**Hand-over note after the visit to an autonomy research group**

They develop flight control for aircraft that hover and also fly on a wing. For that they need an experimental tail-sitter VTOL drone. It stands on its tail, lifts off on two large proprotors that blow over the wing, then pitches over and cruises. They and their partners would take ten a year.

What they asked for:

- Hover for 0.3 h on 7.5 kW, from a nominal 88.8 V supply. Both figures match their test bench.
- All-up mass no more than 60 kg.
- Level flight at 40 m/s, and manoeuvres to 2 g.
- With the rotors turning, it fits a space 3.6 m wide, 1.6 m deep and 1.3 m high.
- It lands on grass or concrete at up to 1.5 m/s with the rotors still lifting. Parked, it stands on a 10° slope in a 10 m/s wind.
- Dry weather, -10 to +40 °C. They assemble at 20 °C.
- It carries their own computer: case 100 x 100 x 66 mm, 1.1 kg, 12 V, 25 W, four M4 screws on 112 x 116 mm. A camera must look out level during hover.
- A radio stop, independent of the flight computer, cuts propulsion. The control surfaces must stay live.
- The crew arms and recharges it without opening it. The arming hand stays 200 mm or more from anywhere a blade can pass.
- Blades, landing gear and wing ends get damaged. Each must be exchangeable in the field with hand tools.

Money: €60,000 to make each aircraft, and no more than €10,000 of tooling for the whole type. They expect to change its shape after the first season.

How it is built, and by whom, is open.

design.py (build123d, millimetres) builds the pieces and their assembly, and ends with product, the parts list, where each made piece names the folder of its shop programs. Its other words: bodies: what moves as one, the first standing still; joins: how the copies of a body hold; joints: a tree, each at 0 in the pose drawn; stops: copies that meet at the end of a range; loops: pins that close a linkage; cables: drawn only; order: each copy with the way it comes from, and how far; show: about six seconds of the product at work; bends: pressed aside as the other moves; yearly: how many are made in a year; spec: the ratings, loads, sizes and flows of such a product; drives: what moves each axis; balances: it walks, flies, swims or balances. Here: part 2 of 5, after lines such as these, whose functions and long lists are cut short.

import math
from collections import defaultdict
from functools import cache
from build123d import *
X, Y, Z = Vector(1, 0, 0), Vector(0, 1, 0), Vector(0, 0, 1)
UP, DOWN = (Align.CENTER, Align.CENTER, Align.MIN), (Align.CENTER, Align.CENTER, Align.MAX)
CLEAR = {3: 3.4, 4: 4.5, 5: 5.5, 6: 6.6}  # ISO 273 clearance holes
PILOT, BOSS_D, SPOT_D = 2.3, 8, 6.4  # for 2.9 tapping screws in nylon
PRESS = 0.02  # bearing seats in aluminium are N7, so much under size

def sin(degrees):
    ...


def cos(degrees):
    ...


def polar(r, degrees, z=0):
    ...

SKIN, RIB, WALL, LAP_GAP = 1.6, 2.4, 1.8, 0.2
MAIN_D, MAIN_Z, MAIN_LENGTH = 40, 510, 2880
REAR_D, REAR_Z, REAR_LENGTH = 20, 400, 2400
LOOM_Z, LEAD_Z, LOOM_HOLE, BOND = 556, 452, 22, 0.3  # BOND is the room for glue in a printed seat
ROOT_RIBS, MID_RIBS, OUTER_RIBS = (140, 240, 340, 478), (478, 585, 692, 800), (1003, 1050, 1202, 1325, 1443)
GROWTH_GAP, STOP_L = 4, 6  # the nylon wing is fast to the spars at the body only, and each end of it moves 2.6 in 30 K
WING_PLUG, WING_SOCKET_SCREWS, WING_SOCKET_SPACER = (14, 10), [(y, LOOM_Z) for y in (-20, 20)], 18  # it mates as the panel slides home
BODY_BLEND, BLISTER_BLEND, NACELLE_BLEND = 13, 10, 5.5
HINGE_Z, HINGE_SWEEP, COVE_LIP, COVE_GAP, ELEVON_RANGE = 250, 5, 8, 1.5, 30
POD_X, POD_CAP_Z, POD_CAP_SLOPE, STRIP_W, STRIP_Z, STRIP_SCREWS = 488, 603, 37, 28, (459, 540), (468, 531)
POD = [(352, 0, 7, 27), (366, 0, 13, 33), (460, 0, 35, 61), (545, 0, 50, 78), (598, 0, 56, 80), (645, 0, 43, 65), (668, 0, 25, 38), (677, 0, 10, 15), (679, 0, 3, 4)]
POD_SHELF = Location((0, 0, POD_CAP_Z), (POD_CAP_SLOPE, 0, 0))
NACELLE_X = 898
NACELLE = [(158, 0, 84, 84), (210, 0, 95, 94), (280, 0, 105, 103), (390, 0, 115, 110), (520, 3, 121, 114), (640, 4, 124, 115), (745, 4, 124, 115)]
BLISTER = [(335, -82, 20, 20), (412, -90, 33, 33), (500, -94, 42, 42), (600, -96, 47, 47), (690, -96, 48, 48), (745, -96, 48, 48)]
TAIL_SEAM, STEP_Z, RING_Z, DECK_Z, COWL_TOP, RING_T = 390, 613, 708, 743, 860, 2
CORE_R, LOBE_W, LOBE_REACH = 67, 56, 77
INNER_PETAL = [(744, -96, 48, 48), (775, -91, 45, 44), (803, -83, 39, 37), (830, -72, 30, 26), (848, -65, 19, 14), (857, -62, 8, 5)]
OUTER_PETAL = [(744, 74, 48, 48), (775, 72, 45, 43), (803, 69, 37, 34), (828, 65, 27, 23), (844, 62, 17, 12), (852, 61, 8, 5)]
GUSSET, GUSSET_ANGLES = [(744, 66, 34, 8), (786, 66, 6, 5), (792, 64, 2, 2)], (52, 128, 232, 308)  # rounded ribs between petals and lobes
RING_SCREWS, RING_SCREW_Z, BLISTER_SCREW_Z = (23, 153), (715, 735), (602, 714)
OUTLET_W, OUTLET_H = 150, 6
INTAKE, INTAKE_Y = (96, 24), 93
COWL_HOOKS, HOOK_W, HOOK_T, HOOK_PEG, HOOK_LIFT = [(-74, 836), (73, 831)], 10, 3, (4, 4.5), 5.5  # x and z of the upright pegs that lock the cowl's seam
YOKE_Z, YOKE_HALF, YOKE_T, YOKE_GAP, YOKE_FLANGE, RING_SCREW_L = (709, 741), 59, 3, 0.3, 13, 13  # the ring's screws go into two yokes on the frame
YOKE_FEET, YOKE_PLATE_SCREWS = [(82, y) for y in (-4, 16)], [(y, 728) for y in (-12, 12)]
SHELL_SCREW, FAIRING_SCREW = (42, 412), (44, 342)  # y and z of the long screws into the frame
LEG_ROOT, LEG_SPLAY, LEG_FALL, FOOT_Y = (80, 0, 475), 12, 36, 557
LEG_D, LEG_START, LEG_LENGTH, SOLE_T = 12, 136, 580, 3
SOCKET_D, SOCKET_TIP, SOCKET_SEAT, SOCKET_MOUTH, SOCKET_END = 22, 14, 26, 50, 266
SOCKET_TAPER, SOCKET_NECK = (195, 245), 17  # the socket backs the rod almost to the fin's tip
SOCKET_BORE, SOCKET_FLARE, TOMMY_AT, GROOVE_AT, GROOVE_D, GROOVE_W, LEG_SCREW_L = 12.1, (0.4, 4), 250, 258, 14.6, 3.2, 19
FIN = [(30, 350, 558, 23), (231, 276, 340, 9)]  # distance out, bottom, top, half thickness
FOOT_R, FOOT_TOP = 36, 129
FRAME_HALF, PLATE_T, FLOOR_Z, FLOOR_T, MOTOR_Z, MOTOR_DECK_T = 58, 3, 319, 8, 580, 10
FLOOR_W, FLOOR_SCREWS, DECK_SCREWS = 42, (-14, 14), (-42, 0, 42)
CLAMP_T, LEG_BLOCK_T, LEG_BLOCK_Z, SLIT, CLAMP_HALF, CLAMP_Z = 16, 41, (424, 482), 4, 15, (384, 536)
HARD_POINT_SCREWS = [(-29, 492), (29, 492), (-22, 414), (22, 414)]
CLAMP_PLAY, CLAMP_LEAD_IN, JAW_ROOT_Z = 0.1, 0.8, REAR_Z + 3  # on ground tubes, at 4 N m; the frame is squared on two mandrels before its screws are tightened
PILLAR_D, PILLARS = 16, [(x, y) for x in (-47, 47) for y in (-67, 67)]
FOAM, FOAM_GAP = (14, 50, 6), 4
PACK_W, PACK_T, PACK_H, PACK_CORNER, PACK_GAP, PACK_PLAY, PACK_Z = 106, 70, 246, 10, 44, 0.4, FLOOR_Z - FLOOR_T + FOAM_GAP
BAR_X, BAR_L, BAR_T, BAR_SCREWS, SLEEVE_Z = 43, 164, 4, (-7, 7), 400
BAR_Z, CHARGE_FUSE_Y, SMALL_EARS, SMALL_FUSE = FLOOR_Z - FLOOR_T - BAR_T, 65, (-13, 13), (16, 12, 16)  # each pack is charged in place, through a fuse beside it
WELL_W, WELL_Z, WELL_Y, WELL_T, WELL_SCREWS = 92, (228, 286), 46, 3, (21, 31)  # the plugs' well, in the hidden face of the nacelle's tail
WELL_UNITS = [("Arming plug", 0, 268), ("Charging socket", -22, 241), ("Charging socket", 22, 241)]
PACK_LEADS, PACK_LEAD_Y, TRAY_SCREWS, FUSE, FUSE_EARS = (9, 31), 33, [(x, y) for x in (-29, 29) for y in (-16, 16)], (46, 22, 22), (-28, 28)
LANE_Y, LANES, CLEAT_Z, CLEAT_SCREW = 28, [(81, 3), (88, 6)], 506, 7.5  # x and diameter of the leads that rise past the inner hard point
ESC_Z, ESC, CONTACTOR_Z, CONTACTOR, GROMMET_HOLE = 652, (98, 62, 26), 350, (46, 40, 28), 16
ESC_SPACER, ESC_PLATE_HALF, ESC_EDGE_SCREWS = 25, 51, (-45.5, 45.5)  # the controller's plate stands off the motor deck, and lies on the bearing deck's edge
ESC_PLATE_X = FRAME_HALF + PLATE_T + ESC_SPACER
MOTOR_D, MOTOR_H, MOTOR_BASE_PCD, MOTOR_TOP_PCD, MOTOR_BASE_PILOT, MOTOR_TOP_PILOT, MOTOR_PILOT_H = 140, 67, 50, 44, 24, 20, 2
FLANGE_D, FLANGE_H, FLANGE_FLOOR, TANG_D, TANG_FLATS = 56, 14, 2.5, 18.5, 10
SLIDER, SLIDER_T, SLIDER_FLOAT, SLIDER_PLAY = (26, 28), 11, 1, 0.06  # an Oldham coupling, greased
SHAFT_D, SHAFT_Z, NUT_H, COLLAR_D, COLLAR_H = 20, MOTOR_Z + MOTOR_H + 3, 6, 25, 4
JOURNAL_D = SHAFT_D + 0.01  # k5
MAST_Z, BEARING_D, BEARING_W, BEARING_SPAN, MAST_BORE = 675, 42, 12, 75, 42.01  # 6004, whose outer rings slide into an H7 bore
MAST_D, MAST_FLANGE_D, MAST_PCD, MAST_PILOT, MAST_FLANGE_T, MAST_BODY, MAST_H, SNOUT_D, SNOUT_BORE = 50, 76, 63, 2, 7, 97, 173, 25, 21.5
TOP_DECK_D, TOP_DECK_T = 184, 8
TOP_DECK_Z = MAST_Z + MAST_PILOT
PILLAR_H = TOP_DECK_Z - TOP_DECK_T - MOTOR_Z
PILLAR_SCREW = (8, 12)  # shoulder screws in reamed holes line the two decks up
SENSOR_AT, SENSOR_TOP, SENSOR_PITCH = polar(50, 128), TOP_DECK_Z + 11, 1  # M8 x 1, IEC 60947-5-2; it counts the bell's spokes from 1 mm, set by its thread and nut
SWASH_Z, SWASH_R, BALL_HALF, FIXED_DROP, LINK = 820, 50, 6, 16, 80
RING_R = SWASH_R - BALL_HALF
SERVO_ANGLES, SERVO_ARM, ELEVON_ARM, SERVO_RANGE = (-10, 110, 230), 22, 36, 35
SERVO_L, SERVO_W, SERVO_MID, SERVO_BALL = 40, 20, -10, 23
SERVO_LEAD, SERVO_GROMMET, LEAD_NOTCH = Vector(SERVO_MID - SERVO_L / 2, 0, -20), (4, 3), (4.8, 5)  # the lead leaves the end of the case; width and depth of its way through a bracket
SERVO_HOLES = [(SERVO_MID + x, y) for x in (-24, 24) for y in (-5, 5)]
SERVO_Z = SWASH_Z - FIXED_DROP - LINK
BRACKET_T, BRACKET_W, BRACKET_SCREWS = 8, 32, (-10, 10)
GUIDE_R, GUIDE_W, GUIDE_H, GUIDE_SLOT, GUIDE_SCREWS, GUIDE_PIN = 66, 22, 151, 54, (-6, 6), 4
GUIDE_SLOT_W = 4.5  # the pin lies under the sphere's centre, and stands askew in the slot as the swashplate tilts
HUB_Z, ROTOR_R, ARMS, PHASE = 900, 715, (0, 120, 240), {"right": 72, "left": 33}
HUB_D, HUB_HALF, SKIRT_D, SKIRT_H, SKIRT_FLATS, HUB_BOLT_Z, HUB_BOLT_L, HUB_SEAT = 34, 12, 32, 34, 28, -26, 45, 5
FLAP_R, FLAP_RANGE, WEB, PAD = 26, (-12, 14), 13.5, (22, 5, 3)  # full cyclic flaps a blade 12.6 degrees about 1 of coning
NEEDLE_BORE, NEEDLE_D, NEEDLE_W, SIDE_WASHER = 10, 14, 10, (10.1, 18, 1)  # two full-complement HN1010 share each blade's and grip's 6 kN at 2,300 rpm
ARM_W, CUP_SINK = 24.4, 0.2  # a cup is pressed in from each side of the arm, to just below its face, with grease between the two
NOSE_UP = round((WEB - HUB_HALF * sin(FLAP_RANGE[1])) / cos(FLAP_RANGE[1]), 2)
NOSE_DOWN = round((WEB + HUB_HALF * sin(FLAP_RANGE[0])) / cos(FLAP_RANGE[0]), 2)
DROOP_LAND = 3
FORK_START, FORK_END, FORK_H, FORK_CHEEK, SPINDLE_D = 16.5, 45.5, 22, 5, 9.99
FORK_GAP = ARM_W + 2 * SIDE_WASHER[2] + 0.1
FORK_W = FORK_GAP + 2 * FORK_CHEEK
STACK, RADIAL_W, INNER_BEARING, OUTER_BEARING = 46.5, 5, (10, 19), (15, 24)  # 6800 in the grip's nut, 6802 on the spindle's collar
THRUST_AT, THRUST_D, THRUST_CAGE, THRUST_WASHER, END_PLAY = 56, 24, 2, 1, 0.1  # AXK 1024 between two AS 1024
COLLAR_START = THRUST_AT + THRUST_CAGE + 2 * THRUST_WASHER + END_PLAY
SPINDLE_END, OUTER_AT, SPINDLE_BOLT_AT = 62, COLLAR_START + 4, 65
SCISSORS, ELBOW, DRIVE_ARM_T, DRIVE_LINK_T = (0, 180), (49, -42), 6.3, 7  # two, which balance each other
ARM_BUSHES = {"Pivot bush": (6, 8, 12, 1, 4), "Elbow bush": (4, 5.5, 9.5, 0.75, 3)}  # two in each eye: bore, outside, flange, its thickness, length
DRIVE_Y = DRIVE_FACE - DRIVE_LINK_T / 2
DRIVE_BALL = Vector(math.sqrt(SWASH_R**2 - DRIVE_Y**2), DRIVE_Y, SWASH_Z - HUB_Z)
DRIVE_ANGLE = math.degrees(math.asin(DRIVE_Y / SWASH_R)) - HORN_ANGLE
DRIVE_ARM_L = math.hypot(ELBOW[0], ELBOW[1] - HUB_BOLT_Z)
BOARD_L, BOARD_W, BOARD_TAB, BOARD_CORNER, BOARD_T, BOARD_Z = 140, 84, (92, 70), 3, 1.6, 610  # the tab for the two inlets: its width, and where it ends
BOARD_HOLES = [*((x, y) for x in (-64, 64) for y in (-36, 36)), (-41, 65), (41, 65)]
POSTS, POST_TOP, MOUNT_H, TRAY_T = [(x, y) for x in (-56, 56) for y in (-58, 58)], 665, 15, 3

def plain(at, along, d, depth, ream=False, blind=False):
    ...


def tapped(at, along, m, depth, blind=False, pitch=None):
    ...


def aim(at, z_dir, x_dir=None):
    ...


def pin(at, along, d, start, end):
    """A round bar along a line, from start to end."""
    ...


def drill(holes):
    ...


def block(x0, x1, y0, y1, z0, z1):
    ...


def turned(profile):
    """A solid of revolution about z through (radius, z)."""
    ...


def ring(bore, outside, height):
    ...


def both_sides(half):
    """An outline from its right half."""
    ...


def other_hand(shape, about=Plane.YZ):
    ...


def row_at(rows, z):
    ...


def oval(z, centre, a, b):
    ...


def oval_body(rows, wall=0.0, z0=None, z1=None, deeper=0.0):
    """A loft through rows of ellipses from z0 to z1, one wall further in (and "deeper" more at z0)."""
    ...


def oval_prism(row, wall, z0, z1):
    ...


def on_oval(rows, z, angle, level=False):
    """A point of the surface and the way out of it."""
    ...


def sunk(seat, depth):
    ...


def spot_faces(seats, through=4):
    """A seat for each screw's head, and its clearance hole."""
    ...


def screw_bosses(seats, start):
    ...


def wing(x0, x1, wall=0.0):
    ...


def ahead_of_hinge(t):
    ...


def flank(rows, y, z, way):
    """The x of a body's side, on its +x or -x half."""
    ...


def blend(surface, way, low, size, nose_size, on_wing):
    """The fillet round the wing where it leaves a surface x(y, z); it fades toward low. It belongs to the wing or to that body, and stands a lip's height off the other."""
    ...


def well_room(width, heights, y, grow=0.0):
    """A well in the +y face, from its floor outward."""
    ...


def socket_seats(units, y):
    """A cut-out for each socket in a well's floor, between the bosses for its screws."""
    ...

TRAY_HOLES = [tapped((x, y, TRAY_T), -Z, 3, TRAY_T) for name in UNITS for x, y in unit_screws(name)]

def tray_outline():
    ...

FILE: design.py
def make_avionics_tray():
    with BuildPart() as tray:
        extrude(tray_outline(), amount=TRAY_T)
        drill(TRAY_HOLES)
    return tray.part


BOARD_OUTLINE = both_sides([(BOARD_L / 2, -BOARD_W / 2), (BOARD_L / 2, BOARD_W / 2), (BOARD_TAB[0] / 2, BOARD_W / 2), (BOARD_TAB[0] / 2, BOARD_TAB[1])])


def make_distribution_board():
    with BuildPart() as board:
        with BuildSketch() as outline:
            Polygon(*BOARD_OUTLINE, align=None)
            fillet(outline.vertices(), BOARD_CORNER)
            with Locations(*BOARD_HOLES):
                Circle(1.6, mode=Mode.SUBTRACT)
        extrude(amount=BOARD_T)
    return board.part


# Antenna pods
def strip_seats():
    return [sunk(on_oval(POD, z, 270), -1.1) for z in STRIP_SCREWS]


def above_shelf(height):
    return POD_SHELF * block(-100, 100, -200, 200, height, 200)


@cache
def make_pod_right():
    with BuildPart() as pod:
        add(oval_body(POD) - above_shelf(0))
        add(oval_body(POD, WALL, POD[1][0] + 10) - above_shelf(-RIB), mode=Mode.SUBTRACT)
        screw_bosses(strip_seats(), 2.2)
        add(Pos(-POD_X, 0, 0) * wing(POD_X - 70, POD_X + 70, -0.15), mode=Mode.SUBTRACT)
        add(block(-8, 8, -100, -20, STRIP_SCREWS[0] + 9, STRIP_SCREWS[1] - 9), mode=Mode.SUBTRACT)  # access under the strip
        add(POD_SHELF * pin((0, 0, 0), Z, 12, -RIB - 1, 1), mode=Mode.SUBTRACT)
    return pod.part


def make_pod_cap():
    with BuildPart() as cap:
        add(oval_body(POD) & above_shelf(0))
        add(oval_body(POD, WALL, 500), mode=Mode.SUBTRACT)
    return cap.part


def make_pod_strip():
    with BuildPart() as strip:
        add(oval_body(POD, -1.6, STRIP_Z[0] - 5, STRIP_Z[1] + 5) & block(-STRIP_W / 2, STRIP_W / 2, -100, -20, *STRIP_Z))
        add(oval_body(POD, -0.08, STRIP_Z[0] - 8, STRIP_Z[1] + 8), mode=Mode.SUBTRACT)
        spot_faces(strip_seats())
    return strip.part


# Nacelle covers
def leg_way(side):
    return Vector(sin(LEG_SPLAY) * cos(LEG_FALL), side * cos(LEG_SPLAY) * cos(LEG_FALL), -sin(LEG_FALL))


def wing_notches():
    cut = ahead_of_hinge(COVE_LIP - 0.6)
    return [Pos(-NACELLE_X, 0, 0) * (wing(x0, x1, -0.5) & cut) for x0, x1 in ((MID_RIBS[-1] - 70, MID_RIBS[-1] + GROWTH_GAP), (OUTER_RIBS[0] - 2, OUTER_RIBS[0] + 50))]


def long_seat(screw, side):
    """Where a screw enters the inboard flank along x."""
    y, z = screw
    _, centre, a, b = row_at(NACELLE, z)
    return Vector(round(centre - a * math.sqrt(1 - (y / b) ** 2) + 4), side * y, z), -X


def ring_seats(side):
    return [sunk(on_oval(NACELLE, z, side * angle), -RING_T - LAP_GAP + 0.3) for angle in RING_SCREWS for z in RING_SCREW_Z]


def blister_seats():
    return [(Vector(row_at(BLISTER, z)[1] - row_at(BLISTER, z)[2] + 0.9, -5.5, z), -X) for z in BLISTER_SCREW_Z]


def long_boss(screw, side, face):
    at, way = long_seat(screw, side)
    add(pin(at, -way, 9, -8, -face - at.X) & oval_body(NACELLE, WALL / 2, at.Z - 10, at.Z + 10))
    spot_faces([(at, way)], -face - at.X + 1)


@cache
def mid_shell():
    top = row_at(NACELLE, DECK_Z)
    with BuildPart() as shell:
        add(oval_body(NACELLE, 0, TAIL_SEAM, DECK_Z))
        add(oval_prism((0, top[1], top[2] - 3, top[3] + 3.5), 0, STEP_Z, RING_Z - 2))  # the raised panels under the ring
        add(oval_body(BLISTER, 0, TAIL_SEAM, DECK_Z))
        add(Pos(-NACELLE_X, 0, 0) * blend(lambda y, z: NACELLE_X + flank(BLISTER, y, z, -1), -1, MAIN_Z - 20, BLISTER_BLEND, 4, on_wing=False))
        add(Pos(-NACELLE_X, 0, 0) * blend(lambda y, z: NACELLE_X + flank(NACELLE, y, z, 1), 1, TAIL_SEAM + 6, NACELLE_BLEND, 9, on_wing=False))
        add(oval_body(NACELLE, WALL, TAIL_SEAM - 1, DECK_Z + 1), mode=Mode.SUBTRACT)
        add(oval_body(BLISTER, WALL, TAIL_SEAM - 1, DECK_Z + 1), mode=Mode.SUBTRACT)
        add(wing_notches(), mode=Mode.SUBTRACT)
        with BuildSketch(Plane.XZ):  # the motor's cooling air leaves under the raised panels
            with Locations((top[1], STEP_Z + 0.5)):
                Ellipse(OUTLET_W / 2, OUTLET_H)
                Rectangle(OUTLET_W - 12, 2 * OUTLET_H, align=(Align.CENTER, Align.MAX), mode=Mode.INTERSECT)
        extrude(amount=130, both=True, mode=Mode.SUBTRACT)
    return shell.part


def mid_half(side):
    with BuildPart() as half:
        add(mid_shell() & block(-200, 200, *sorted((side * 0.05, side * 200)), 0, 900))
        add([pin(at, -way, CLEAR[3], 0, 6) for at, way in ring_seats(side)], mode=Mode.SUBTRACT)
        long_boss(SHELL_SCREW, side, FRAME_HALF + PLATE_T + CLAMP_T)
        add(pin(LEG_ROOT, leg_way(side), SOCKET_D + 2, SOCKET_MOUTH - 10, 130), mode=Mode.SUBTRACT)
        for at, way in blister_seats():  # the halves lap at the blister's crest
            if side < 0:
                add(pin(at, -way, BOSS_D, 0.6, 2.8))
                spot_faces([(at, way)])
            else:
                add(block(at.X + 2.8, at.X + 10, -10, 8, at.Z - 5, at.Z + 5) + block(at.X + 0.6, at.X + 4, 1, 8, at.Z - 5, at.Z + 5))
                add(pin(at, -way, PILOT, 0, 11), mode=Mode.SUBTRACT)
    return half.part


def make_nacelle_shell_a():
    return mid_half(-1)


def make_nacelle_shell_b():
    return mid_half(1)


@cache
def make_tail_fairing_right():
    seam = row_at(NACELLE, TAIL_SEAM)
    with BuildPart() as lip:
        add(oval_prism(seam, 1, TAIL_SEAM - 4, TAIL_SEAM - 0.5))
        add(oval_prism(seam, WALL + LAP_GAP, TAIL_SEAM - 1, TAIL_SEAM + 10))
        add([oval_prism(seam, 2 * WALL + LAP_GAP, 0, 500), block(-200, 200, -55, 55, 0, 500)], mode=Mode.SUBTRACT)
    with BuildPart() as fairing:
        add(oval_body(NACELLE, 0, None, TAIL_SEAM - 0.5))
        add(oval_body(BLISTER, 0, None, TAIL_SEAM - 0.5))
        add(oval_body(NACELLE, WALL, NACELLE[0][0] - 1, TAIL_SEAM + 1), mode=Mode.SUBTRACT)
        add(oval_body(BLISTER, WALL, BLISTER[0][0] + 3, TAIL_SEAM + 1), mode=Mode.SUBTRACT)
        add(wing_notches(), mode=Mode.SUBTRACT)
        add(lip.part)
        for side in (-1, 1):
            long_boss(FAIRING_SCREW, side, FRAME_HALF + PLATE_T)
        add(well_room(WELL_W, WELL_Z, WELL_Y), mode=Mode.SUBTRACT)  # the window to the arming plug and the charging sockets
    return fairing.part


def make_tail_fairing_left():
    return other_hand(make_tail_fairing_right(), Plane.XZ)


def make_plug_well():  # hangs under the pack bars, behind the fairing's window
    with BuildPart() as well:
        add(well_room(WELL_W, WELL_Z, WELL_Y - WELL_T, WALL) & oval_body(NACELLE, WALL + 0.8, WELL_Z[0] - 10, WELL_Z[1] + 10))
        for side in (-1, 1):
            x0, x1 = side * BAR_X - FOAM[0] / 2, side * BAR_X + FOAM[0] / 2
            add([block(x0, x1, WELL_Y - 5, WELL_Y, WELL_Z[1] - 14, BAR_Z), block(x0, x1, WELL_SCREWS[0] - 5, WELL_Y, BAR_Z - 3, BAR_Z)])
            add([pin((side * BAR_X, y, BAR_Z), -Z, CLEAR[3], 0, 3) for y in WELL_SCREWS], mode=Mode.SUBTRACT)
        add(well_room(WELL_W, WELL_Z, WELL_Y), mode=Mode.SUBTRACT)
        socket_seats(WELL_UNITS, WELL_Y)
        add(pin((0, WELL_Y + 3, WELL_Z[0]), -Z, 4, -1, 4), mode=Mode.SUBTRACT)  # drain
    return well.part


def yoke(way):
    """Ties both halves of shell and cowl together across their seam, by the ring's four screws on that side, and to the frame"""
    (z0, z1), row, inside = YOKE_Z, row_at(NACELLE, YOKE_Z[0]), WALL + YOKE_GAP
    seats = [(at, out) for side in (-1, 1) for at, out in ring_seats(side) if way * at.X > 0]
    face = way * (ESC_PLATE_X + PLATE_T)
    with BuildPart() as part:
        add(oval_prism(row, inside, z0, z1) - oval_prism(row, inside + YOKE_T, z0 - 1, z1 - RIB) - oval_prism(row, inside + YOKE_FLANGE, z0 - 1, z1 + 1))
        add(block(*sorted((0, way * 200)), -YOKE_HALF, YOKE_HALF, z0, z1), mode=Mode.INTERSECT)
        add([pin(at, -out, BOSS_D, RING_T + inside + 1, RING_SCREW_L + 1) for at, out in seats])
        rim = row[1] + way * (row[2] - inside - YOKE_T)
        if way > 0:
            for x, y in YOKE_FEET:  # a leg down to the bearing deck
                with BuildSketch(Plane.XZ.offset(-y)):
                    Polygon((x - 7, TOP_DECK_Z), (x + 7, TOP_DECK_Z), (rim, z0), (rim, z1), (rim - YOKE_FLANGE, z1), (x - 7, TOP_DECK_Z + 16), align=None)
                extrude(amount=BOSS_D / 2, both=True)
                add(pin((x, y, TOP_DECK_Z), Z, PILOT, 0, 14), mode=Mode.SUBTRACT)
        else:
            for y, z in YOKE_PLATE_SCREWS:  # an arm to the controller's plate
                add(block(rim, face, y - BOSS_D / 2, y + BOSS_D / 2, z - 12, z1))
                add(pin((face, y, z), -X, PILOT, 0, 14), mode=Mode.SUBTRACT)
        add([pin(at, -out, PILOT, 0, RING_SCREW_L + 2) for at, out in seats], mode=Mode.SUBTRACT)
    return part.part


def make_outer_yoke():
    return yoke(1)


def make_inner_yoke():
    return yoke(-1)


def cowl_core(wall, z0, z1):
    with BuildPart() as core:
        with BuildSketch(Plane.XY.offset(z0)):
            Circle(CORE_R - wall)
            RectangleRounded(LOBE_W - 2 * wall, 2 * (LOBE_REACH - wall), 9 - wall)
        extrude(amount=z1 - z0)
    return core.part


@cache
def whole_cowl():
    row, blister, top = row_at(NACELLE, DECK_Z), row_at(BLISTER, DECK_Z), DECK_Z + RING_T
    with BuildPart() as cowl:
        add(oval_prism(row, -RING_T - LAP_GAP, RING_Z, top))
        add([oval_prism(row, -LAP_GAP, RING_Z - 1, DECK_Z), oval_prism(blister, -0.4, RING_Z - 1, DECK_Z)], mode=Mode.SUBTRACT)
        add(oval_prism(blister, -0.6, DECK_Z, top))
        add(cowl_core(0, DECK_Z, COWL_TOP))
        for petal in (INNER_PETAL, OUTER_PETAL):
            add(oval_body(petal))
        gusset = Solid.make_loft([oval(*row) for row in GUSSET], ruled=True)
        add([Rot(0, 0, angle) * gusset for angle in GUSSET_ANGLES])
        add(cowl_core(WALL, DECK_Z - 1, COWL_TOP + 1), mode=Mode.SUBTRACT)
        for petal in (INNER_PETAL, OUTER_PETAL):
            add(oval_body(petal, WALL, DECK_Z - 1, petal[-2][0]), mode=Mode.SUBTRACT)
        with BuildSketch(Plane.XY.offset(DECK_Z - 1)):  # cooling air intakes
            with Locations((row[1], -INTAKE_Y), (row[1], INTAKE_Y)):
                SlotOverall(*INTAKE)
        extrude(amount=RING_T + 2, mode=Mode.SUBTRACT)
        spot_faces(ring_seats(-1) + ring_seats(1))
    return cowl.part


def cowl_half(side):
    """Comes off sideways under the rotor, for the servos and the links. Half a drops on to two upright pegs of half b inside the petals, and the ring's screws keep it down"""
    d, height = HOOK_PEG
    with BuildPart() as half:
        add(whole_cowl() & block(-200, 200, *sorted((side * 0.05, side * 200)), 0, 900))
        for (x, z), petal in zip(COWL_HOOKS, (INNER_PETAL, OUTER_PETAL)):
            z0 = z - HOOK_T if side > 0 else z + BOND
            add(block(x - HOOK_W / 2, x + HOOK_W / 2, *sorted((0, side * 40)), z0, z0 + HOOK_T) & oval_body(petal, WALL / 2, z - 8, z + 8))
            add(pin((x, 0, z0), Z, HOOK_W - 0.2, 0, HOOK_T))
            if side > 0:
                add(Pos(x, 0, z) * turned([(0, 0), (d / 2, 0), (d / 2, height - 1), (d / 2 - 0.8, height), (0, height)]))
            else:
                add(pin((x, 0, z0), Z, d + 0.5, 0, HOOK_T), mode=Mode.SUBTRACT)
    return half.part


def make_cowl_a():
    return cowl_half(-1)


def make_cowl_b():
    return cowl_half(1)


# Landing gear
def fin_place(side):
    return Pos(LEG_ROOT[0], 0, 0) * Rot(0, 0, side * (90 - LEG_SPLAY))


def fin_body(side, wall):
    sections = [Pos(out - wall * 1.5 * k, 0, (z0 + z1) / 2) * Rot(0, 90, 0) * oval(0, 0, (z1 - z0) / 2 - 3 * wall, half - wall) for k, (out, z0, z1, half) in enumerate(FIN)]
    return fin_place(side) * Solid.make_loft(sections, ruled=True)


def leg_screw(side):
    """From the middle of the socket's groove, square to the leg, out through the fin's lower edge."""
    way = leg_way(side)
    return Vector(LEG_ROOT) + way * GROOVE_AT, way.cross(way.cross(Z)).normalized()


def fin(side):
    way, tip = leg_way(side), GROOVE_D / 2
    web = aim(LEG_ROOT, way, way.cross(Z)) * block(-40, 40, -13, 13, 0, 320)
    with BuildPart() as part:
        add(fin_body(side, 0))
        add(fin_body(side, SKIN) - web - pin(*leg_screw(side), SPOT_D + 4, 0, 80), mode=Mode.SUBTRACT)
        add(oval_body(NACELLE, -0.2, 300, 600), mode=Mode.SUBTRACT)
        add(oval_prism(row_at(NACELLE, TAIL_SEAM), -0.6, 250, TAIL_SEAM), mode=Mode.SUBTRACT)  # the tail fairing drops past it
        add(block(0, 200, -36, 36, 0, 700), mode=Mode.SUBTRACT)
        bore = [(SOCKET_D, 0), (SOCKET_D, SOCKET_TAPER[0]), (SOCKET_NECK, SOCKET_TAPER[1]), (SOCKET_NECK, SOCKET_END + 0.5), (LEG_D, SOCKET_END + 0.5), (LEG_D, 320)]
        add(aim(LEG_ROOT, way) * turned([(0, 0), *(((d + BOND) / 2, s) for d, s in bore), (0, 320)]), mode=Mode.SUBTRACT)
        add(pin(*leg_screw(side), PILOT, 0, 40) + pin(*leg_screw(side), SPOT_D, tip + LEG_SCREW_L - 0.5, 80), mode=Mode.SUBTRACT)
    return part.part


@cache
def make_fin_a():
    return fin(-1)


def make_fin_b():
    return other_hand(make_fin_a(), Plane.XZ)


FOOT_OUT = FOOT_Y / cos(LEG_SPLAY)


def foot_body(wall):
    with BuildPart() as body:
        with BuildSketch(Plane.XZ):
            with BuildLine():
                tip, waist = (0, FOOT_TOP - 3 * wall), (30.5 - wall, 45)
                base = [(waist[0], SOLE_T)] if wall else [(FOOT_R - 1, SOLE_T), (FOOT_R, SOLE_T + 1), (FOOT_R, 14), (waist[0], 21)]
                Polyline(tip, (0, SOLE_T), *base, waist)
                Spline(waist, (24.5 - wall, 84), (13.5 - wall, 111), tip, tangents=((0, 1), (-1, 0.9)))
            make_face()
        revolve(axis=Axis.Z)
    return body.part


def make_foot():
    way = Vector(cos(LEG_FALL), 0, -sin(LEG_FALL))
    with BuildPart() as foot:
        add(foot_body(0))
        add(foot_body(3) - block(-50, 50, -10, 10, 0, 200), mode=Mode.SUBTRACT)
        add(pin((-FOOT_OUT, 0, LEG_ROOT[2]), way, LEG_D + BOND, 600, LEG_START + LEG_LENGTH), mode=Mode.SUBTRACT)
    return foot.part


def make_sole():
    with BuildPart() as sole:
        Cylinder(FOOT_R - 1, SOLE_T, align=UP)
    return sole.part


SOCKET_R = SOCKET_D / 2 - 0.02
SOCKET_OUTSIDE = [(4, SOCKET_TIP), (5, SOCKET_TIP + 1), (5, SOCKET_SEAT - 3), (3.9, SOCKET_SEAT - 3), (3.9, SOCKET_SEAT), (SOCKET_R - 0.5, SOCKET_SEAT), (SOCKET_R, SOCKET_SEAT + 0.5), (SOCKET_R, SOCKET_MOUTH + 4), (SOCKET_D / 2, SOCKET_MOUTH + 6),
                  (SOCKET_D / 2, SOCKET_TAPER[0]), (SOCKET_NECK / 2, SOCKET_TAPER[1]), (SOCKET_NECK / 2, SOCKET_END - 0.5), (SOCKET_NECK / 2 - 0.5, SOCKET_END)]
SOCKET_HOLES = [plain((SOCKET_NECK / 2, 0, TOMMY_AT), -X, 4, SOCKET_NECK)]  # for a tommy bar
SOCKET_BELL = [(SOCKET_BORE / 2 + SOCKET_FLARE[0], SOCKET_END), (SOCKET_BORE / 2, SOCKET_END - SOCKET_FLARE[1])]  # no edge bites into the rod as it bends

def make_leg_socket():
    with BuildPart() as socket:
        add(turned([(0, SOCKET_TIP), *SOCKET_OUTSIDE, (0, SOCKET_END)]))
        add(Pos(0, 0, GROOVE_AT - GROOVE_W / 2) * ring(GROOVE_D, 30, GROOVE_W), mode=Mode.SUBTRACT)  # for the tip of the leg's screw
        drill([plain((0, 0, SOCKET_END), -Z, SOCKET_BORE, SOCKET_END - LEG_START), *SOCKET_HOLES])
        add(turned([(0, SOCKET_END), *SOCKET_BELL, (0, SOCKET_BELL[1][1])]), mode=Mode.SUBTRACT)
    return socket.part


# Nacelle frame. Upright pieces lie with their x along the nacelle's y, and their y up
def side_plate_outline():
    with BuildSketch() as outline:
        Polygon(*both_sides([(50, FLOOR_Z - FLOOR_T - 4), (62, 400), (70, 480), (70, MOTOR_Z)]), align=None)
        fillet(outline.vertices(), 4)
        for d, places in ((MAIN_D + 2, [(0, MAIN_Z)]), (REAR_D + 2, [(0, REAR_Z)]), (GROMMET_HOLE, [(0, LOOM_Z)]), (CLEAR[5], HARD_POINT_SCREWS),
                          (CLEAR[4], [(y, FLOOR_Z - FLOOR_T / 2) for y in FLOOR_SCREWS] + [(y, MOTOR_Z - MOTOR_DECK_T / 2) for y in DECK_SCREWS])):
            with Locations(*places):
                Circle(d / 2, mode=Mode.SUBTRACT)
        with Locations((0, LEAD_Z)):
            RectangleRounded(100, 50, 12, mode=Mode.SUBTRACT)
        with Locations((-46, 532), (46, 532)):
            RectangleRounded(26, 50, 10, mode=Mode.SUBTRACT)
        with Locations((0, CONTACTOR_Z + 3)):
            RectangleRounded(36, 50, 10, mode=Mode.SUBTRACT)
    return outline.sketch


ESC_SCREWS = [(y, ESC_Z + z) for y in (-20, 20) for z in (-54, 54)]
CONTACTOR_SCREWS = [(y, CONTACTOR_Z) for y in FUSE_EARS]
SIDE_PLATE_HOLES = [tapped((y, z, PLATE_T), -Z, 3, PLATE_T) for y, z in CONTACTOR_SCREWS + WING_SOCKET_SCREWS + both_sides([FAIRING_SCREW])]


def make_side_plate():
    with BuildPart() as plate:
        extrude(side_plate_outline(), amount=PLATE_T)
        drill(SIDE_PLATE_HOLES)
    return plate.part


ESC_PLATE_SCREWS = [(y, MOTOR_Z - MOTOR_DECK_T / 2) for y in DECK_SCREWS[::2]] + [(y, TOP_DECK_Z - TOP_DECK_T / 2) for y in ESC_EDGE_SCREWS]
ESC_PLATE_HOLES = [tapped((y, z, PLATE_T), -Z, 3, PLATE_T) for y, z in ESC_SCREWS]


def controller_plate_outline():
    low, high = ESC_PLATE_SCREWS[0][1], ESC_PLATE_SCREWS[-1][1]
    with BuildSketch() as outline:
        Polygon(*both_sides([(ESC_PLATE_HALF, low - 7), (ESC_PLATE_HALF, high + 7), (22, YOKE_Z[1] - 4)]), align=None)
        fillet(outline.vertices(), 4)
        for d, seats in ((CLEAR[4], ESC_PLATE_SCREWS), (CLEAR[3], YOKE_PLATE_SCREWS)):
            with Locations(*seats):
                Circle(d / 2, mode=Mode.SUBTRACT)
        with Locations((0, 592)):  # the motor's phases pass here
            RectangleRounded(27, 26, 4, mode=Mode.SUBTRACT)
        with Locations((0, ESC_Z + 2)):
            RectangleRounded(48, 70, 12, mode=Mode.SUBTRACT)
    return outline.sketch


def make_controller_plate():
    with BuildPart() as plate:
        extrude(controller_plate_outline(), amount=PLATE_T)
        drill(ESC_PLATE_HOLES)
    return plate.part


def edge_holes(places, thickness):
    return [tapped((side * FRAME_HALF, y, -thickness / 2), -side * X, 4, 10, blind=True) for side in (-1, 1) for y in places]


def deck_outline(depth, corner, windows):
    with BuildSketch() as outline:
        RectangleRounded(2 * FRAME_HALF, depth, corner)
        for x, y, w, h, r in windows:
            with Locations((x, y)):
                RectangleRounded(w, h, r, mode=Mode.SUBTRACT)
    return outline.sketch


def deck(outline, thickness, holes):
    with BuildPart() as part:
        extrude(outline, amount=-thickness)
        drill(holes)
    return part.part


MOTOR_SCREWS = [polar(MOTOR_BASE_PCD / 2, a) for a in range(45, 360, 90)]
MOTOR_DECK_HOLES = ([plain(at, -Z, CLEAR[6], MOTOR_DECK_T) for at in MOTOR_SCREWS] + [plain(at, -Z, PILLAR_SCREW[0], MOTOR_DECK_T, ream=True) for at in PILLARS]
                    + [plain((0, 0, 0), -Z, MOTOR_BASE_PILOT, MOTOR_DECK_T, ream=True)])
MOTOR_DECK_EDGE_HOLES = edge_holes(DECK_SCREWS, MOTOR_DECK_T)
FLOOR_HOLES = ([plain(at, -Z, CLEAR[3], FLOOR_T) for at in TRAY_SCREWS] + [tapped((x, 0, 0), -Z, 3, FLOOR_T) for x in FUSE_EARS]
               + [tapped((x, y, 0), -Z, 4, FLOOR_T) for x in (-BAR_X, BAR_X) for y in BAR_SCREWS])
FLOOR_EDGE_HOLES = edge_holes(FLOOR_SCREWS, FLOOR_T)


def motor_deck_outline():
    return deck_outline(156, 8, [(0, y, 64, 36, 8) for y in (-50, 50)])


def floor_outline():
    return deck_outline(FLOOR_W, 2, [])


def make_motor_deck():
    return deck(motor_deck_outline(), MOTOR_DECK_T, MOTOR_DECK_HOLES + MOTOR_DECK_EDGE_HOLES)


def make_pack_floor():
    return deck(floor_outline(), FLOOR_T, FLOOR_HOLES + FLOOR_EDGE_HOLES)


def bar_outline():
    with BuildSketch() as outline:
        RectangleRounded(FOAM[0], BAR_L, 4)
        with Locations(*[(0, y) for y in BAR_SCREWS]):
            Circle(CLEAR[4] / 2, mode=Mode.SUBTRACT)
    return outline.sketch


BAR_HOLES = [tapped((0, y, 0), -Z, 3, BAR_T) for y in (*(CHARGE_FUSE_Y + ear for ear in SMALL_EARS), *(side * y for side in (-1, 1) for y in WELL_SCREWS))]


def make_pack_bar():
    return deck(bar_outline(), BAR_T, BAR_HOLES)


def bracket_place(angle):
    """A swashplate servo: its output points at the shaft, and its arm lies level under the fixed ring."""
    return Rot(0, 0, angle) * aim((SWASH_R + SERVO_BALL, -SERVO_ARM, SERVO_Z), -X, Z)


def bracket_feet(angle):
    return [(bracket_place(angle) * Pos(TOP_DECK_Z - SERVO_Z, y, -BRACKET_T / 2)).position - Z * TOP_DECK_Z for y in BRACKET_SCREWS]


MAST_SCREWS = [polar(MAST_PCD / 2, a) for a in range(0, 360, 90)]
TOP_DECK_HOLES = ([plain(at, -Z, PILLAR_SCREW[0], TOP_DECK_T, ream=True) for at in PILLARS] + [tapped(at, -Z, 5, TOP_DECK_T) for at in MAST_SCREWS] + [tapped(SENSOR_AT, -Z, 8, TOP_DECK_T, pitch=SENSOR_PITCH)]
                  + [plain(at, -Z, CLEAR[4], TOP_DECK_T) for at in [*(p for a in SERVO_ANGLES for p in bracket_feet(a)), *((-GUIDE_R, y) for y in GUIDE_SCREWS)]] + [plain(at, -Z, CLEAR[3], TOP_DECK_T) for at in YOKE_FEET])
TOP_DECK_EDGE_HOLES = [tapped((-ESC_PLATE_X, y, -TOP_DECK_T / 2), X, 4, 10, blind=True) for y in ESC_EDGE_SCREWS]
MAST_RECESS = (MAST_D, MAST_PILOT + 0.1)  # its floor keeps the lower bearing in, with 0.1 of float


def top_deck_outline():
    with BuildSketch() as outline:
        Circle(TOP_DECK_D / 2)
        Rectangle(ESC_PLATE_X, 2 * ESC_PLATE_HALF, align=(Align.MAX, Align.CENTER))  # a straight edge for the controller's plate
        with Locations((-ESC_PLATE_X, 0)):
            Rectangle(20, TOP_DECK_D, align=(Align.MAX, Align.CENTER), mode=Mode.SUBTRACT)
        fillet(outline.vertices().filter_by(lambda v: v.X < 1 - ESC_PLATE_X), 2)
        fillet(outline.vertices().filter_by(lambda v: abs(abs(v.Y) - ESC_PLATE_HALF) < 0.01 and v.X > 4 - ESC_PLATE_X), 6.5)
        Circle(BEARING_D / 2 - 2, mode=Mode.SUBTRACT)
        for r, angle, d in ((59, 18, 30), (60, 154, 26), (66, 268, 38), (54, 90, 26), (54, 215, 26), (54, 328, 26)):
            with Locations(polar(r, angle)):
                Circle(d / 2, mode=Mode.SUBTRACT)
    return outline.sketch


def make_bearing_deck():
    return deck(top_deck_outline(), TOP_DECK_T, [*TOP_DECK_HOLES, *TOP_DECK_EDGE_HOLES, plain((0, 0, 0), -Z, *MAST_RECESS)])


PILLAR_THREAD, PILLAR_SEAT = 17, (PILLAR_SCREW[0] + 0.02, PILLAR_SCREW[1] - TOP_DECK_T + 0.5)


def make_pillar():
    with BuildPart() as pillar:
        Cylinder(PILLAR_D / 2, PILLAR_H, align=UP)
        for z, way in ((0, Z), (PILLAR_H, -Z)):
            drill([tapped((0, 0, z), way, 6, PILLAR_THREAD, blind=True), plain((0, 0, z), way, *PILLAR_SEAT)])
    return pillar.part


def leg_in_block(side):
    """The leg's line in the outer hard point's own coordinates: a point on it and its direction."""
    way = leg_way(side)
    return Vector(0, LEG_ROOT[2], LEG_ROOT[0] - FRAME_HALF - PLATE_T), Vector(way.Y, way.Z, way.X)


def hard_point_outline(outer):
    if outer:  # a face across each leg's bore
        at, way = leg_in_block(1)
        mouth, across = at + way * SOCKET_MOUTH, Vector(-way.Y, way.X).normalized() * 17
        waist = [((mouth - across).X, 400), tuple(mouth - across)[:2], tuple(mouth + across)[:2], (38, 484)]
    else:
        waist = [(50, 402), (50, 422), (38, 434)]
    with BuildSketch() as outline:
        Polygon(*both_sides([(CLAMP_HALF, CLAMP_Z[0] - 8), (CLAMP_HALF, CLAMP_Z[0] + 10), *waist, (38, 516), (CLAMP_HALF, CLAMP_Z[1] - 9), (CLAMP_HALF, CLAMP_Z[1] + 7)]), align=None)
        fillet(outline.vertices().filter_by(lambda v: not CLAMP_Z[0] < v.Y < CLAMP_Z[1]), 2)
        fillet(outline.vertices().filter_by(lambda v: abs(abs(v.X) - CLAMP_HALF) < 0.01 and CLAMP_Z[0] < v.Y < CLAMP_Z[1]), 5.5)
        fillet(outline.vertices().filter_by(lambda v: abs(v.X) > 25), 5.5)
        if not outer:
            with Locations((0, LEAD_Z)):
                RectangleRounded(52, 50, 10, mode=Mode.SUBTRACT)
    return outline.sketch


SPAR_BORES = [(MAIN_D + CLAMP_PLAY, MAIN_Z, 1), (REAR_D + CLAMP_PLAY, REAR_Z, -1)]  # bore, height, the side of its slit
JAW_SLITS = [side * (CLAMP_HALF + SLIT / 2) for side in (-1, 1)]  # they let the rear clamp's jaws bend
HARD_POINT_HOLES = [tapped((y, z, 0), Z, 5, CLAMP_T) for y, z in HARD_POINT_SCREWS]
SHELL_HOLES = [tapped((y, z, 0), Z, 3, CLAMP_T) for y, z in both_sides([SHELL_SCREW, (LANE_Y + CLEAT_SCREW, CLEAT_Z)])]  # and the cleats'
CLAMP_HOLES = [h for z in CLAMP_Z for h in (plain((-CLAMP_HALF, z, CLAMP_T / 2), X, CLEAR[5], CLAMP_HALF), tapped((CLAMP_HALF, z, CLAMP_T / 2), -X, 5, CLAMP_HALF))]


def leg_holes(side):
    at, way = leg_in_block(side)
    return [plain(at + way * (SOCKET_MOUTH + 3), -way, SOCKET_D, SOCKET_MOUTH + 3 - SOCKET_SEAT), tapped(at + way * SOCKET_SEAT, -way, 10, SOCKET_SEAT - SOCKET_TIP + 1, blind=True)]


def hard_point(outer):
    with BuildPart() as part:
        extrude(hard_point_outline(outer), amount=LEG_BLOCK_T if outer else CLAMP_T)
        if outer:
            add([block(-60, 60, 300, LEG_BLOCK_Z[0], CLAMP_T, 50), block(-60, 60, LEG_BLOCK_Z[1], 600, CLAMP_T, 50)], mode=Mode.SUBTRACT)
        for d, z, side in SPAR_BORES:
            add(pin((0, z, 0), Z, d, 0, CLAMP_T) + block(-SLIT / 2, SLIT / 2, *sorted((z, z + side * 50)), 0, CLAMP_T), mode=Mode.SUBTRACT)
            inboard = aim((0, z, 0), Z) if outer else aim((0, z, CLAMP_T), -Z)
            add(inboard * Solid.make_cone(d / 2 + CLAMP_LEAD_IN, d / 2, CLAMP_LEAD_IN), mode=Mode.SUBTRACT)
        with BuildSketch():
            with Locations(*[(y, (CLAMP_Z[0] + JAW_ROOT_Z) / 2) for y in JAW_SLITS]):
                SlotCenterToCenter(JAW_ROOT_Z - CLAMP_Z[0], SLIT, rotation=90)
        extrude(amount=CLAMP_T, mode=Mode.SUBTRACT)
        drill(HARD_POINT_HOLES + CLAMP_HOLES + (leg_holes(-1) + leg_holes(1) if outer else SHELL_HOLES))
    return part.part


def make_inner_hard_point():
    return hard_point(False)


def make_outer_hard_point():
    return hard_point(True)


def make_pack_tray():
    """Stands on the floor beam, round the spars; each pack slides up into its sleeve from below."""
    w, near, far, top = PACK_W / 2 + PACK_PLAY, PACK_GAP / 2 - PACK_PLAY, PACK_GAP / 2 + PACK_T + PACK_PLAY, PACK_Z + PACK_H
    with BuildPart() as tray:
        add(block(-w - 1.5, w + 1.5, -near, near, FLOOR_Z, top))
        with BuildSketch(Plane.XY.offset(SLEEVE_Z)):
            RectangleRounded(2 * w + 3, 2 * (far + WALL), PACK_CORNER + 2)
        extrude(amount=top + RIB - SLEEVE_Z)
        with BuildSketch(Plane.XY.offset(top)):
            with GridLocations(0, PACK_GAP + PACK_T, 1, 2):
                RectangleRounded(2 * w, far - near, PACK_CORNER)
        extrude(amount=-PACK_H, mode=Mode.SUBTRACT)
        add([block(-w, w, WALL - near, near - WALL, FLOOR_Z - 1, top + 5), block(-60, 60, -12, 12, LOOM_Z - 12, top + 5)], mode=Mode.SUBTRACT)
        for x, y in TRAY_SCREWS:
            add(block(x - 4, x + 4, *sorted((y - math.copysign(4, y), math.copysign(near - 1, y))), FLOOR_Z, FLOOR_Z + 14))
            add(pin((x, y, FLOOR_Z), Z, PILOT, 0, 14), mode=Mode.SUBTRACT)
        add([pin((0, 0, MAIN_Z), X, MAIN_D + 1, -60, 60), pin((0, 0, REAR_Z), X, REAR_D + 1, -60, 60)], mode=Mode.SUBTRACT)
        with BuildSketch(Plane.XZ):  # windows for the cooling air
            with Locations((0, 366), (0, 444), (0, 515)):
                RectangleRounded(72, 56, 10)
        extrude(amount=100, both=True, mode=Mode.SUBTRACT)
        with BuildSketch(Plane.YZ):
            with GridLocations(PACK_GAP + PACK_T, 0, 2, 1):
                with Locations((0, 480)):
                    RectangleRounded(40, 126, 10)
        extrude(amount=60, both=True, mode=Mode.SUBTRACT)
    return tray.part


def make_cable_cleat():
    """Two leads are pressed in through its slit."""
    (low, small), (high, large) = ((x - FRAME_HALF - PLATE_T - CLAMP_T, d) for x, d in LANES)
    with BuildPart() as cleat:
        add([block(-4.5, 4.5, -5, 5, 0, high + 4.5), block(0, CLEAT_SCREW + 3.5, -5, 5, 0, 3)])
        add([pin((0, 0, z), Y, d, -6, 6) for z, d in ((low, small), (high, large))], mode=Mode.SUBTRACT)
        add([block(-1, 1, -6, 6, low, high), block(-1.8, 1.8, -6, 6, high, high + 5), pin((CLEAT_SCREW, 0, 0), Z, CLEAR[3], 0, 3)], mode=Mode.SUBTRACT)
    return cleat.part


# Rotor drive
SHAFT_L = HUB_Z + HUB_SEAT - SHAFT_Z
TANG_L, THREAD_END = SLIDER_T + 0.5, MAST_Z - SHAFT_Z + 1.5
COLLAR_AT = MAST_Z + BEARING_SPAN + BEARING_W - SHAFT_Z
SHAFT_LOW = [(TANG_D / 2 - 1, 0), (TANG_D / 2, 1), (TANG_D / 2, TANG_L + 2), (SHAFT_D / 2, TANG_L + 3), (SHAFT_D / 2, THREAD_END), (JOURNAL_D / 2, THREAD_END + 1), (JOURNAL_D / 2, COLLAR_AT), (COLLAR_D / 2, COLLAR_AT)]
SHAFT_HIGH = [(COLLAR_D / 2, COLLAR_AT + COLLAR_H), (SHAFT_D / 2 - 0.01, COLLAR_AT + COLLAR_H), (SHAFT_D / 2 - 0.01, SHAFT_L - 1), (SHAFT_D / 2 - 1, SHAFT_L)]
SHAFT_HOLES = [plain((0, SHAFT_D / 2, HUB_Z + HUB_BOLT_Z - SHAFT_Z), -Y, 6, SHAFT_D, ream=True)]


def make_rotor_shaft():
    with BuildPart() as shaft:
        add(turned([(0, 0), *SHAFT_LOW, *SHAFT_HIGH, (0, SHAFT_L)]))
        add([block(*sorted((side * TANG_FLATS / 2, side * 20)), -20, 20, -1, TANG_L) for side in (-1, 1)], mode=Mode.SUBTRACT)
        drill(SHAFT_HOLES)
    return shaft.part


FLANGE_TOP = MAST_PILOT + MAST_FLANGE_T
MAST_LOW = [(MAST_D / 2 - 0.5, 0), (MAST_D / 2 - 0.01, 0.5), (MAST_D / 2 - 0.01, MAST_PILOT), (MAST_FLANGE_D / 2, MAST_PILOT)]
MAST_HIGH = [(MAST_FLANGE_D / 2, FLANGE_TOP), (MAST_D / 2, FLANGE_TOP), (MAST_D / 2, MAST_BODY - 3), (MAST_D / 2 - 3, MAST_BODY), (SNOUT_D / 2 - 0.03, MAST_BODY), (SNOUT_D / 2 - 0.03, MAST_H - 0.6), (SNOUT_D / 2 - 0.6, MAST_H)]
MAST_SEAT, MAST_RELIEF = BEARING_SPAN + BEARING_W, (36, BEARING_SPAN + BEARING_W + COLLAR_H + 1)
MAST_INSIDE = [(SNOUT_BORE / 2, MAST_H), (SNOUT_BORE / 2, MAST_RELIEF[1]), (MAST_RELIEF[0] / 2, MAST_RELIEF[1]), (MAST_RELIEF[0] / 2, MAST_SEAT), (MAST_BORE / 2, MAST_SEAT), (MAST_BORE / 2, 0.6), (BEARING_D / 2 + 0.6, 0)]
MAST_HOLES = [plain(at + Z * FLANGE_TOP, -Z, CLEAR[5], MAST_FLANGE_T) for at in MAST_SCREWS]


def make_mast():
    with BuildPart() as mast:
        add(turned(MAST_LOW + MAST_HIGH + MAST_INSIDE))
        drill(MAST_HOLES)
    return mast.part


SHAFT_SPACER = (SHAFT_D + 0.2, 26, BEARING_SPAN - BEARING_W)  # bore, outside, length
MAST_SPACER = (38, BEARING_D - 0.1, SHAFT_SPACER[2] - 0.1)  # between the outer rings, and short enough not to preload them


def make_shaft_spacer():
    return ring(*SHAFT_SPACER)


def make_mast_spacer():
    return ring(*MAST_SPACER)


FLANGE_SCREWS, FLANGE_SEAT, FLANGE_BORE = [polar(MOTOR_TOP_PCD / 2, a) for a in range(0, 360, 90)], 8, MOTOR_TOP_PILOT + 0.02
FLANGE_HOLES = [h for at in FLANGE_SCREWS for h in (plain(at + Z * FLANGE_H, -Z, CLEAR[5], FLANGE_H), plain(at + Z * FLANGE_H, -Z, 9.5, FLANGE_H - FLANGE_SEAT))]


def flange_pocket():
    with BuildSketch() as outline:
        RectangleRounded(SLIDER[0] + SLIDER_FLOAT, SLIDER[1] + SLIDER_PLAY, 3.2)
    return outline.sketch


def make_drive_flange():
    with BuildPart() as flange:
        Cylinder(FLANGE_D / 2, FLANGE_H, align=UP)
        extrude(Pos(0, 0, FLANGE_FLOOR) * flange_pocket(), amount=FLANGE_H, mode=Mode.SUBTRACT)
        drill([plain((0, 0, 0), Z, FLANGE_BORE, FLANGE_H), *FLANGE_HOLES])
    return flange.part


def slider_outline():
    """It floats along x in the flange, and the shaft's tang along y in it."""
    with BuildSketch() as outline:
        RectangleRounded(*SLIDER, 3.2)
        RectangleRounded(TANG_FLATS + SLIDER_PLAY, TANG_D + SLIDER_FLOAT + 0.5, 1.7, mode=Mode.SUBTRACT)
    return outline.sketch


def make_coupling_slider():
    return deck(slider_outline(), SLIDER_T, [])


# Swashplate: a 25 x 42 spherical bearing inside, a 6810 bearing between the rings
SPHERE_SEAT, SWASH_BEARING = (42, 16), (50, 65, 7)
SWASH_HALF, SWASH_TOP, SWASH_FLANGE = SWASH_BEARING[2] / 2, 14, 9
CLIP_GROOVE, BORE_GROOVE = (47, 2.15), (44.5, 1.85)  # DIN 471 50 x 2 and DIN 472 42 x 1.75
SPHERE_R, RIM_R = (SPHERE_SEAT[0] - PRESS) / 2, (SWASH_BEARING[1] - PRESS) / 2
FIXED_BOTTOM, FIXED_BORE = -FIXED_DROP - SWASH_FLANGE / 2, 38
FIXED_OUTSIDE = [(RING_R, FIXED_BOTTOM), (RING_R, FIXED_BOTTOM + SWASH_FLANGE), (26.8, FIXED_BOTTOM + SWASH_FLANGE), (26.8, -SWASH_HALF), (SWASH_BEARING[0] / 2, -SWASH_HALF), (SWASH_BEARING[0] / 2, SWASH_TOP - 0.5), (SWASH_BEARING[0] / 2 - 0.5, SWASH_TOP)]
FIXED_INSIDE = [(SPHERE_R + 0.5, SWASH_TOP), (SPHERE_R, SWASH_TOP - 0.5), (SPHERE_R, -SPHERE_SEAT[1] / 2), (FIXED_BORE / 2, -SPHERE_SEAT[1] / 2), (FIXED_BORE / 2, FIXED_BOTTOM)]
FIXED_HOLES = [tapped(polar(RING_R, a, -FIXED_DROP), polar(-1, a), 3, 9, blind=True) for a in (*SERVO_ANGLES, 180)]
ROTATING_BOTTOM, ROTATING_BORE = -SWASH_HALF - 2, 61
ROTATING_INSIDE = [(RIM_R + 0.4, SWASH_HALF), (RIM_R, SWASH_HALF - 0.4), (RIM_R, -SWASH_HALF), (ROTATING_BORE / 2, -SWASH_HALF), (ROTATING_BORE / 2, ROTATING_BOTTOM)]
KEEPER_SCREWS = [polar(35.6, a, SWASH_HALF) for a in (60, 180, 300)]
ROTATING_HOLES = [tapped(polar(RING_R, a), polar(-1, a), 3, 7, blind=True) for a in (*ARMS, *(turn + hand * DRIVE_ANGLE for turn in SCISSORS for hand in (-1, 1)))] + [tapped(at, -Z, 4, SWASH_HALF - ROTATING_BOTTOM) for at in KEEPER_SCREWS]


def make_fixed_ring():
    with BuildPart() as part:
        add(turned(FIXED_OUTSIDE + FIXED_INSIDE))
        add(Pos(0, 0, SWASH_HALF) * ring(CLIP_GROOVE[0], 60, CLIP_GROOVE[1]), mode=Mode.SUBTRACT)
        add(pin((0, 0, SPHERE_SEAT[1] / 2), Z, BORE_GROOVE[0], 0, BORE_GROOVE[1]), mode=Mode.SUBTRACT)
        drill(FIXED_HOLES)
    return part.part


def make_rotating_ring():
    with BuildPart() as part:
        add(turned([(RING_R, ROTATING_BOTTOM), (RING_R, SWASH_HALF), *ROTATING_INSIDE]))
        drill(ROTATING_HOLES)
    return part.part


BRACKET_FOOT = TOP_DECK_Z - SERVO_Z
BRACKET_HOLES = [tapped((x, y, 0), -Z, 3, BRACKET_T) for x, y in SERVO_HOLES]
BRACKET_FOOT_HOLES = [tapped((BRACKET_FOOT, y, -BRACKET_T / 2), X, 4, 10, blind=True) for y in BRACKET_SCREWS]
GUIDE_HOLES = [tapped((0, y, -BRACKET_T / 2), X, 4, 10, blind=True) for y in GUIDE_SCREWS]


def bracket_outline():
    with BuildSketch() as outline:
        with Locations((BRACKET_FOOT, 0)):
            RectangleRounded(18 - BRACKET_FOOT, BRACKET_W, 1, align=(Align.MIN, Align.CENTER))
        with Locations((SERVO_MID, 0)):
            RectangleRounded(SERVO_L + 0.6, SERVO_W + 1.6, 2.6, mode=Mode.SUBTRACT)
        with Locations((SERVO_LEAD.X, 0)):
            SlotOverall(2 * LEAD_NOTCH[1], LEAD_NOTCH[0], mode=Mode.SUBTRACT)
    return outline.sketch


def guide_outline():
    with BuildSketch() as outline:
        RectangleRounded(GUIDE_H, GUIDE_W, 2, align=(Align.MIN, Align.CENTER))
        with Locations((GUIDE_H, 0)):
            SlotOverall(2 * GUIDE_SLOT, GUIDE_SLOT_W, mode=Mode.SUBTRACT)
    return outline.sketch


def make_servo_bracket():
    return deck(bracket_outline(), BRACKET_T, BRACKET_HOLES + BRACKET_FOOT_HOLES)


def make_swash_guide():
    return deck(guide_outline(), BRACKET_T, GUIDE_HOLES)


def lever_outline(length, big, small):
    with BuildSketch() as outline:
        Circle(big)
        with Locations((length, 0)):
            Circle(small)
        lean = math.degrees(math.asin((big - small) / length))
        Polygon(*[(x + r * sin(lean), side * r * cos(lean)) for x, r, side in ((0, big, -1), (length, small, -1), (length, small, 1), (0, big, 1))], align=None)
    return outline.sketch


DRIVE_ARM_HOLES = [plain((x, 0, 0), -Z, bush[1], DRIVE_ARM_T, ream=True) for x, bush in zip((0, DRIVE_ARM_L), ARM_BUSHES.values())]
DRIVE_LINK_L = (Vector(ELBOW[0], DRIVE_Y, ELBOW[1]) - DRIVE_BALL).length
DRIVE_LINK_END = round(DRIVE_LINK_L - 23.4, 1)
DRIVE_LINK_HOLES, DRIVE_LINK_END_HOLES = [tapped((0, 0, 0), -Z, 3, DRIVE_LINK_T)], [tapped((DRIVE_LINK_END, 0, -DRIVE_LINK_T / 2), -X, 3, 8, blind=True)]


def drive_arm_outline():
    return lever_outline(DRIVE_ARM_L, 7.5, 5.5)


def drive_link_outline():
    with BuildSketch() as outline:
        with Locations((-5, 0)):
            RectangleRounded(DRIVE_LINK_END + 5, 9, 2, align=(Align.MIN, Align.CENTER))
    return outline.sketch


def make_drive_arm():
    return deck(drive_arm_outline(), DRIVE_ARM_T, DRIVE_ARM_HOLES)


def make_drive_link():
    return deck(drive_link_outline(), DRIVE_LINK_T, DRIVE_LINK_HOLES + DRIVE_LINK_END_HOLES)


# Rotor head
HUB_HOLES = ([plain(polar(FLAP_R, a) + polar(ARM_W / 2, a + 90), polar(1, a - 90), NEEDLE_D - PRESS, ARM_W, ream=True) for a in ARMS]
             + [plain((0, SKIRT_FLATS / 2, HUB_BOLT_Z), -Y, 6, SKIRT_FLATS, ream=True)])
HUB_EYE = 13


def star_outline(nose):
    with BuildSketch() as outline:
        Circle(HUB_D / 2)
        for angle in ARMS:
            Rectangle(FLAP_R + nose, ARM_W, rotation=angle, align=(Align.MIN, Align.CENTER))
        fillet(outline.vertices().filter_by(lambda v: abs(math.hypot(v.X, v.Y) - HUB_D / 2) < 0.01), 5.5)
    return outline.sketch


def skirt_outline():
    with BuildSketch() as outline:
        Circle(SKIRT_D / 2)
        Rectangle(2 * SKIRT_D, SKIRT_FLATS, mode=Mode.INTERSECT)
    return outline.sketch


def make_hub():
    with BuildPart() as hub:
        extrude(star_outline(NOSE_DOWN), amount=HUB_HALF, both=True)
        for angle in ARMS:  # the arm's nose stops the flap: its upper edge going up, its land going down
            add(Rot(0, 0, angle) * block(FLAP_R + NOSE_UP, FLAP_R + WEB, -ARM_W, ARM_W, DROOP_LAND - HUB_HALF, HUB_HALF), mode=Mode.SUBTRACT)
        extrude(skirt_outline(), amount=-SKIRT_H)
        drill([plain((0, 0, -SKIRT_H), Z, SHAFT_D, SKIRT_H + HUB_SEAT), plain((0, 0, HUB_HALF), -Z, HUB_EYE, HUB_HALF), *HUB_HOLES])
    return hub.part


FLAP_PIN_D, FLAP_PIN_L, FLAP_PIN_THREAD, FLAP_PIN_HEAD = NEEDLE_BORE - 0.01, FORK_W + 0.1, 11, (14, 4, 11)  # head: diameter, height, flats
FLAP_PIN_RELIEF = (4.6, 1.6)
FLAP_PIN_OUTSIDE = [(2.4, -FLAP_PIN_THREAD), (3, 0.6 - FLAP_PIN_THREAD), (3, 0), (FLAP_PIN_D / 2 - 0.4, 0), (FLAP_PIN_D / 2, 1), (FLAP_PIN_D / 2, FLAP_PIN_L),
                    (FLAP_PIN_HEAD[0] / 2, FLAP_PIN_L), (FLAP_PIN_HEAD[0] / 2, FLAP_PIN_L + FLAP_PIN_HEAD[1])]


def spanner_flats(across, z0, z1):
    add([block(*sorted((side * across / 2, side * across)), -across, across, z0, z1) for side in (-1, 1)], mode=Mode.SUBTRACT)


def make_flap_pin():  # the needles' inner race
    top = FLAP_PIN_OUTSIDE[-1][1]
    with BuildPart() as part:
        add(turned([(0, -FLAP_PIN_THREAD), *FLAP_PIN_OUTSIDE, (0, top)]))
        add(Pos(0, 0, -FLAP_PIN_RELIEF[1]) * ring(FLAP_PIN_RELIEF[0], 8, FLAP_PIN_RELIEF[1]), mode=Mode.SUBTRACT)
        spanner_flats(FLAP_PIN_HEAD[2], FLAP_PIN_L + 1, top)
    return part.part


# Spindle and grip are drawn along z, which is the radius from the shaft; their x is level
SPINDLE_OUTSIDE = [(6.3, FORK_END), (6.3, STACK), (SPINDLE_D / 2, STACK), (SPINDLE_D / 2, SPINDLE_END - 0.4), (SPINDLE_D / 2 - 0.4, SPINDLE_END)]
SPINDLE_THREAD = 11
FORK_HOLES = [plain((FORK_W / 2, 0, FLAP_R), -X, NEEDLE_BORE, FORK_W, ream=True)]


def fork_outline():
    with BuildSketch() as outline:
        RectangleRounded(FORK_W, FORK_H, 3)
    return outline.sketch


def make_spindle_fork():
    with BuildPart() as fork:
        extrude(Pos(0, 0, FORK_START) * fork_outline(), amount=FORK_END - FORK_START)
        add(block(-FORK_GAP / 2, FORK_GAP / 2, -20, 20, 0, FLAP_R + WEB), mode=Mode.SUBTRACT)
        add(turned([(0, FORK_END), *SPINDLE_OUTSIDE, (0, SPINDLE_END)]))
        drill([tapped((0, 0, SPINDLE_END), -Z, 6, SPINDLE_THREAD, blind=True), *FORK_HOLES])
    return fork.part


COLLAR_END, COLLAR_SEAT, COLLAR_HEAD_ROOM = OUTER_AT + RADIAL_W, OUTER_BEARING[0] + 0.01, 10.5
COLLAR_OUTSIDE = [(THRUST_D / 2 - 0.25, COLLAR_START), (THRUST_D / 2 - 0.25, OUTER_AT - 0.5), (8.7, OUTER_AT - 0.5), (8.7, OUTER_AT), (COLLAR_SEAT / 2, OUTER_AT), (COLLAR_SEAT / 2, COLLAR_END - 0.4), (COLLAR_SEAT / 2 - 0.4, COLLAR_END)]
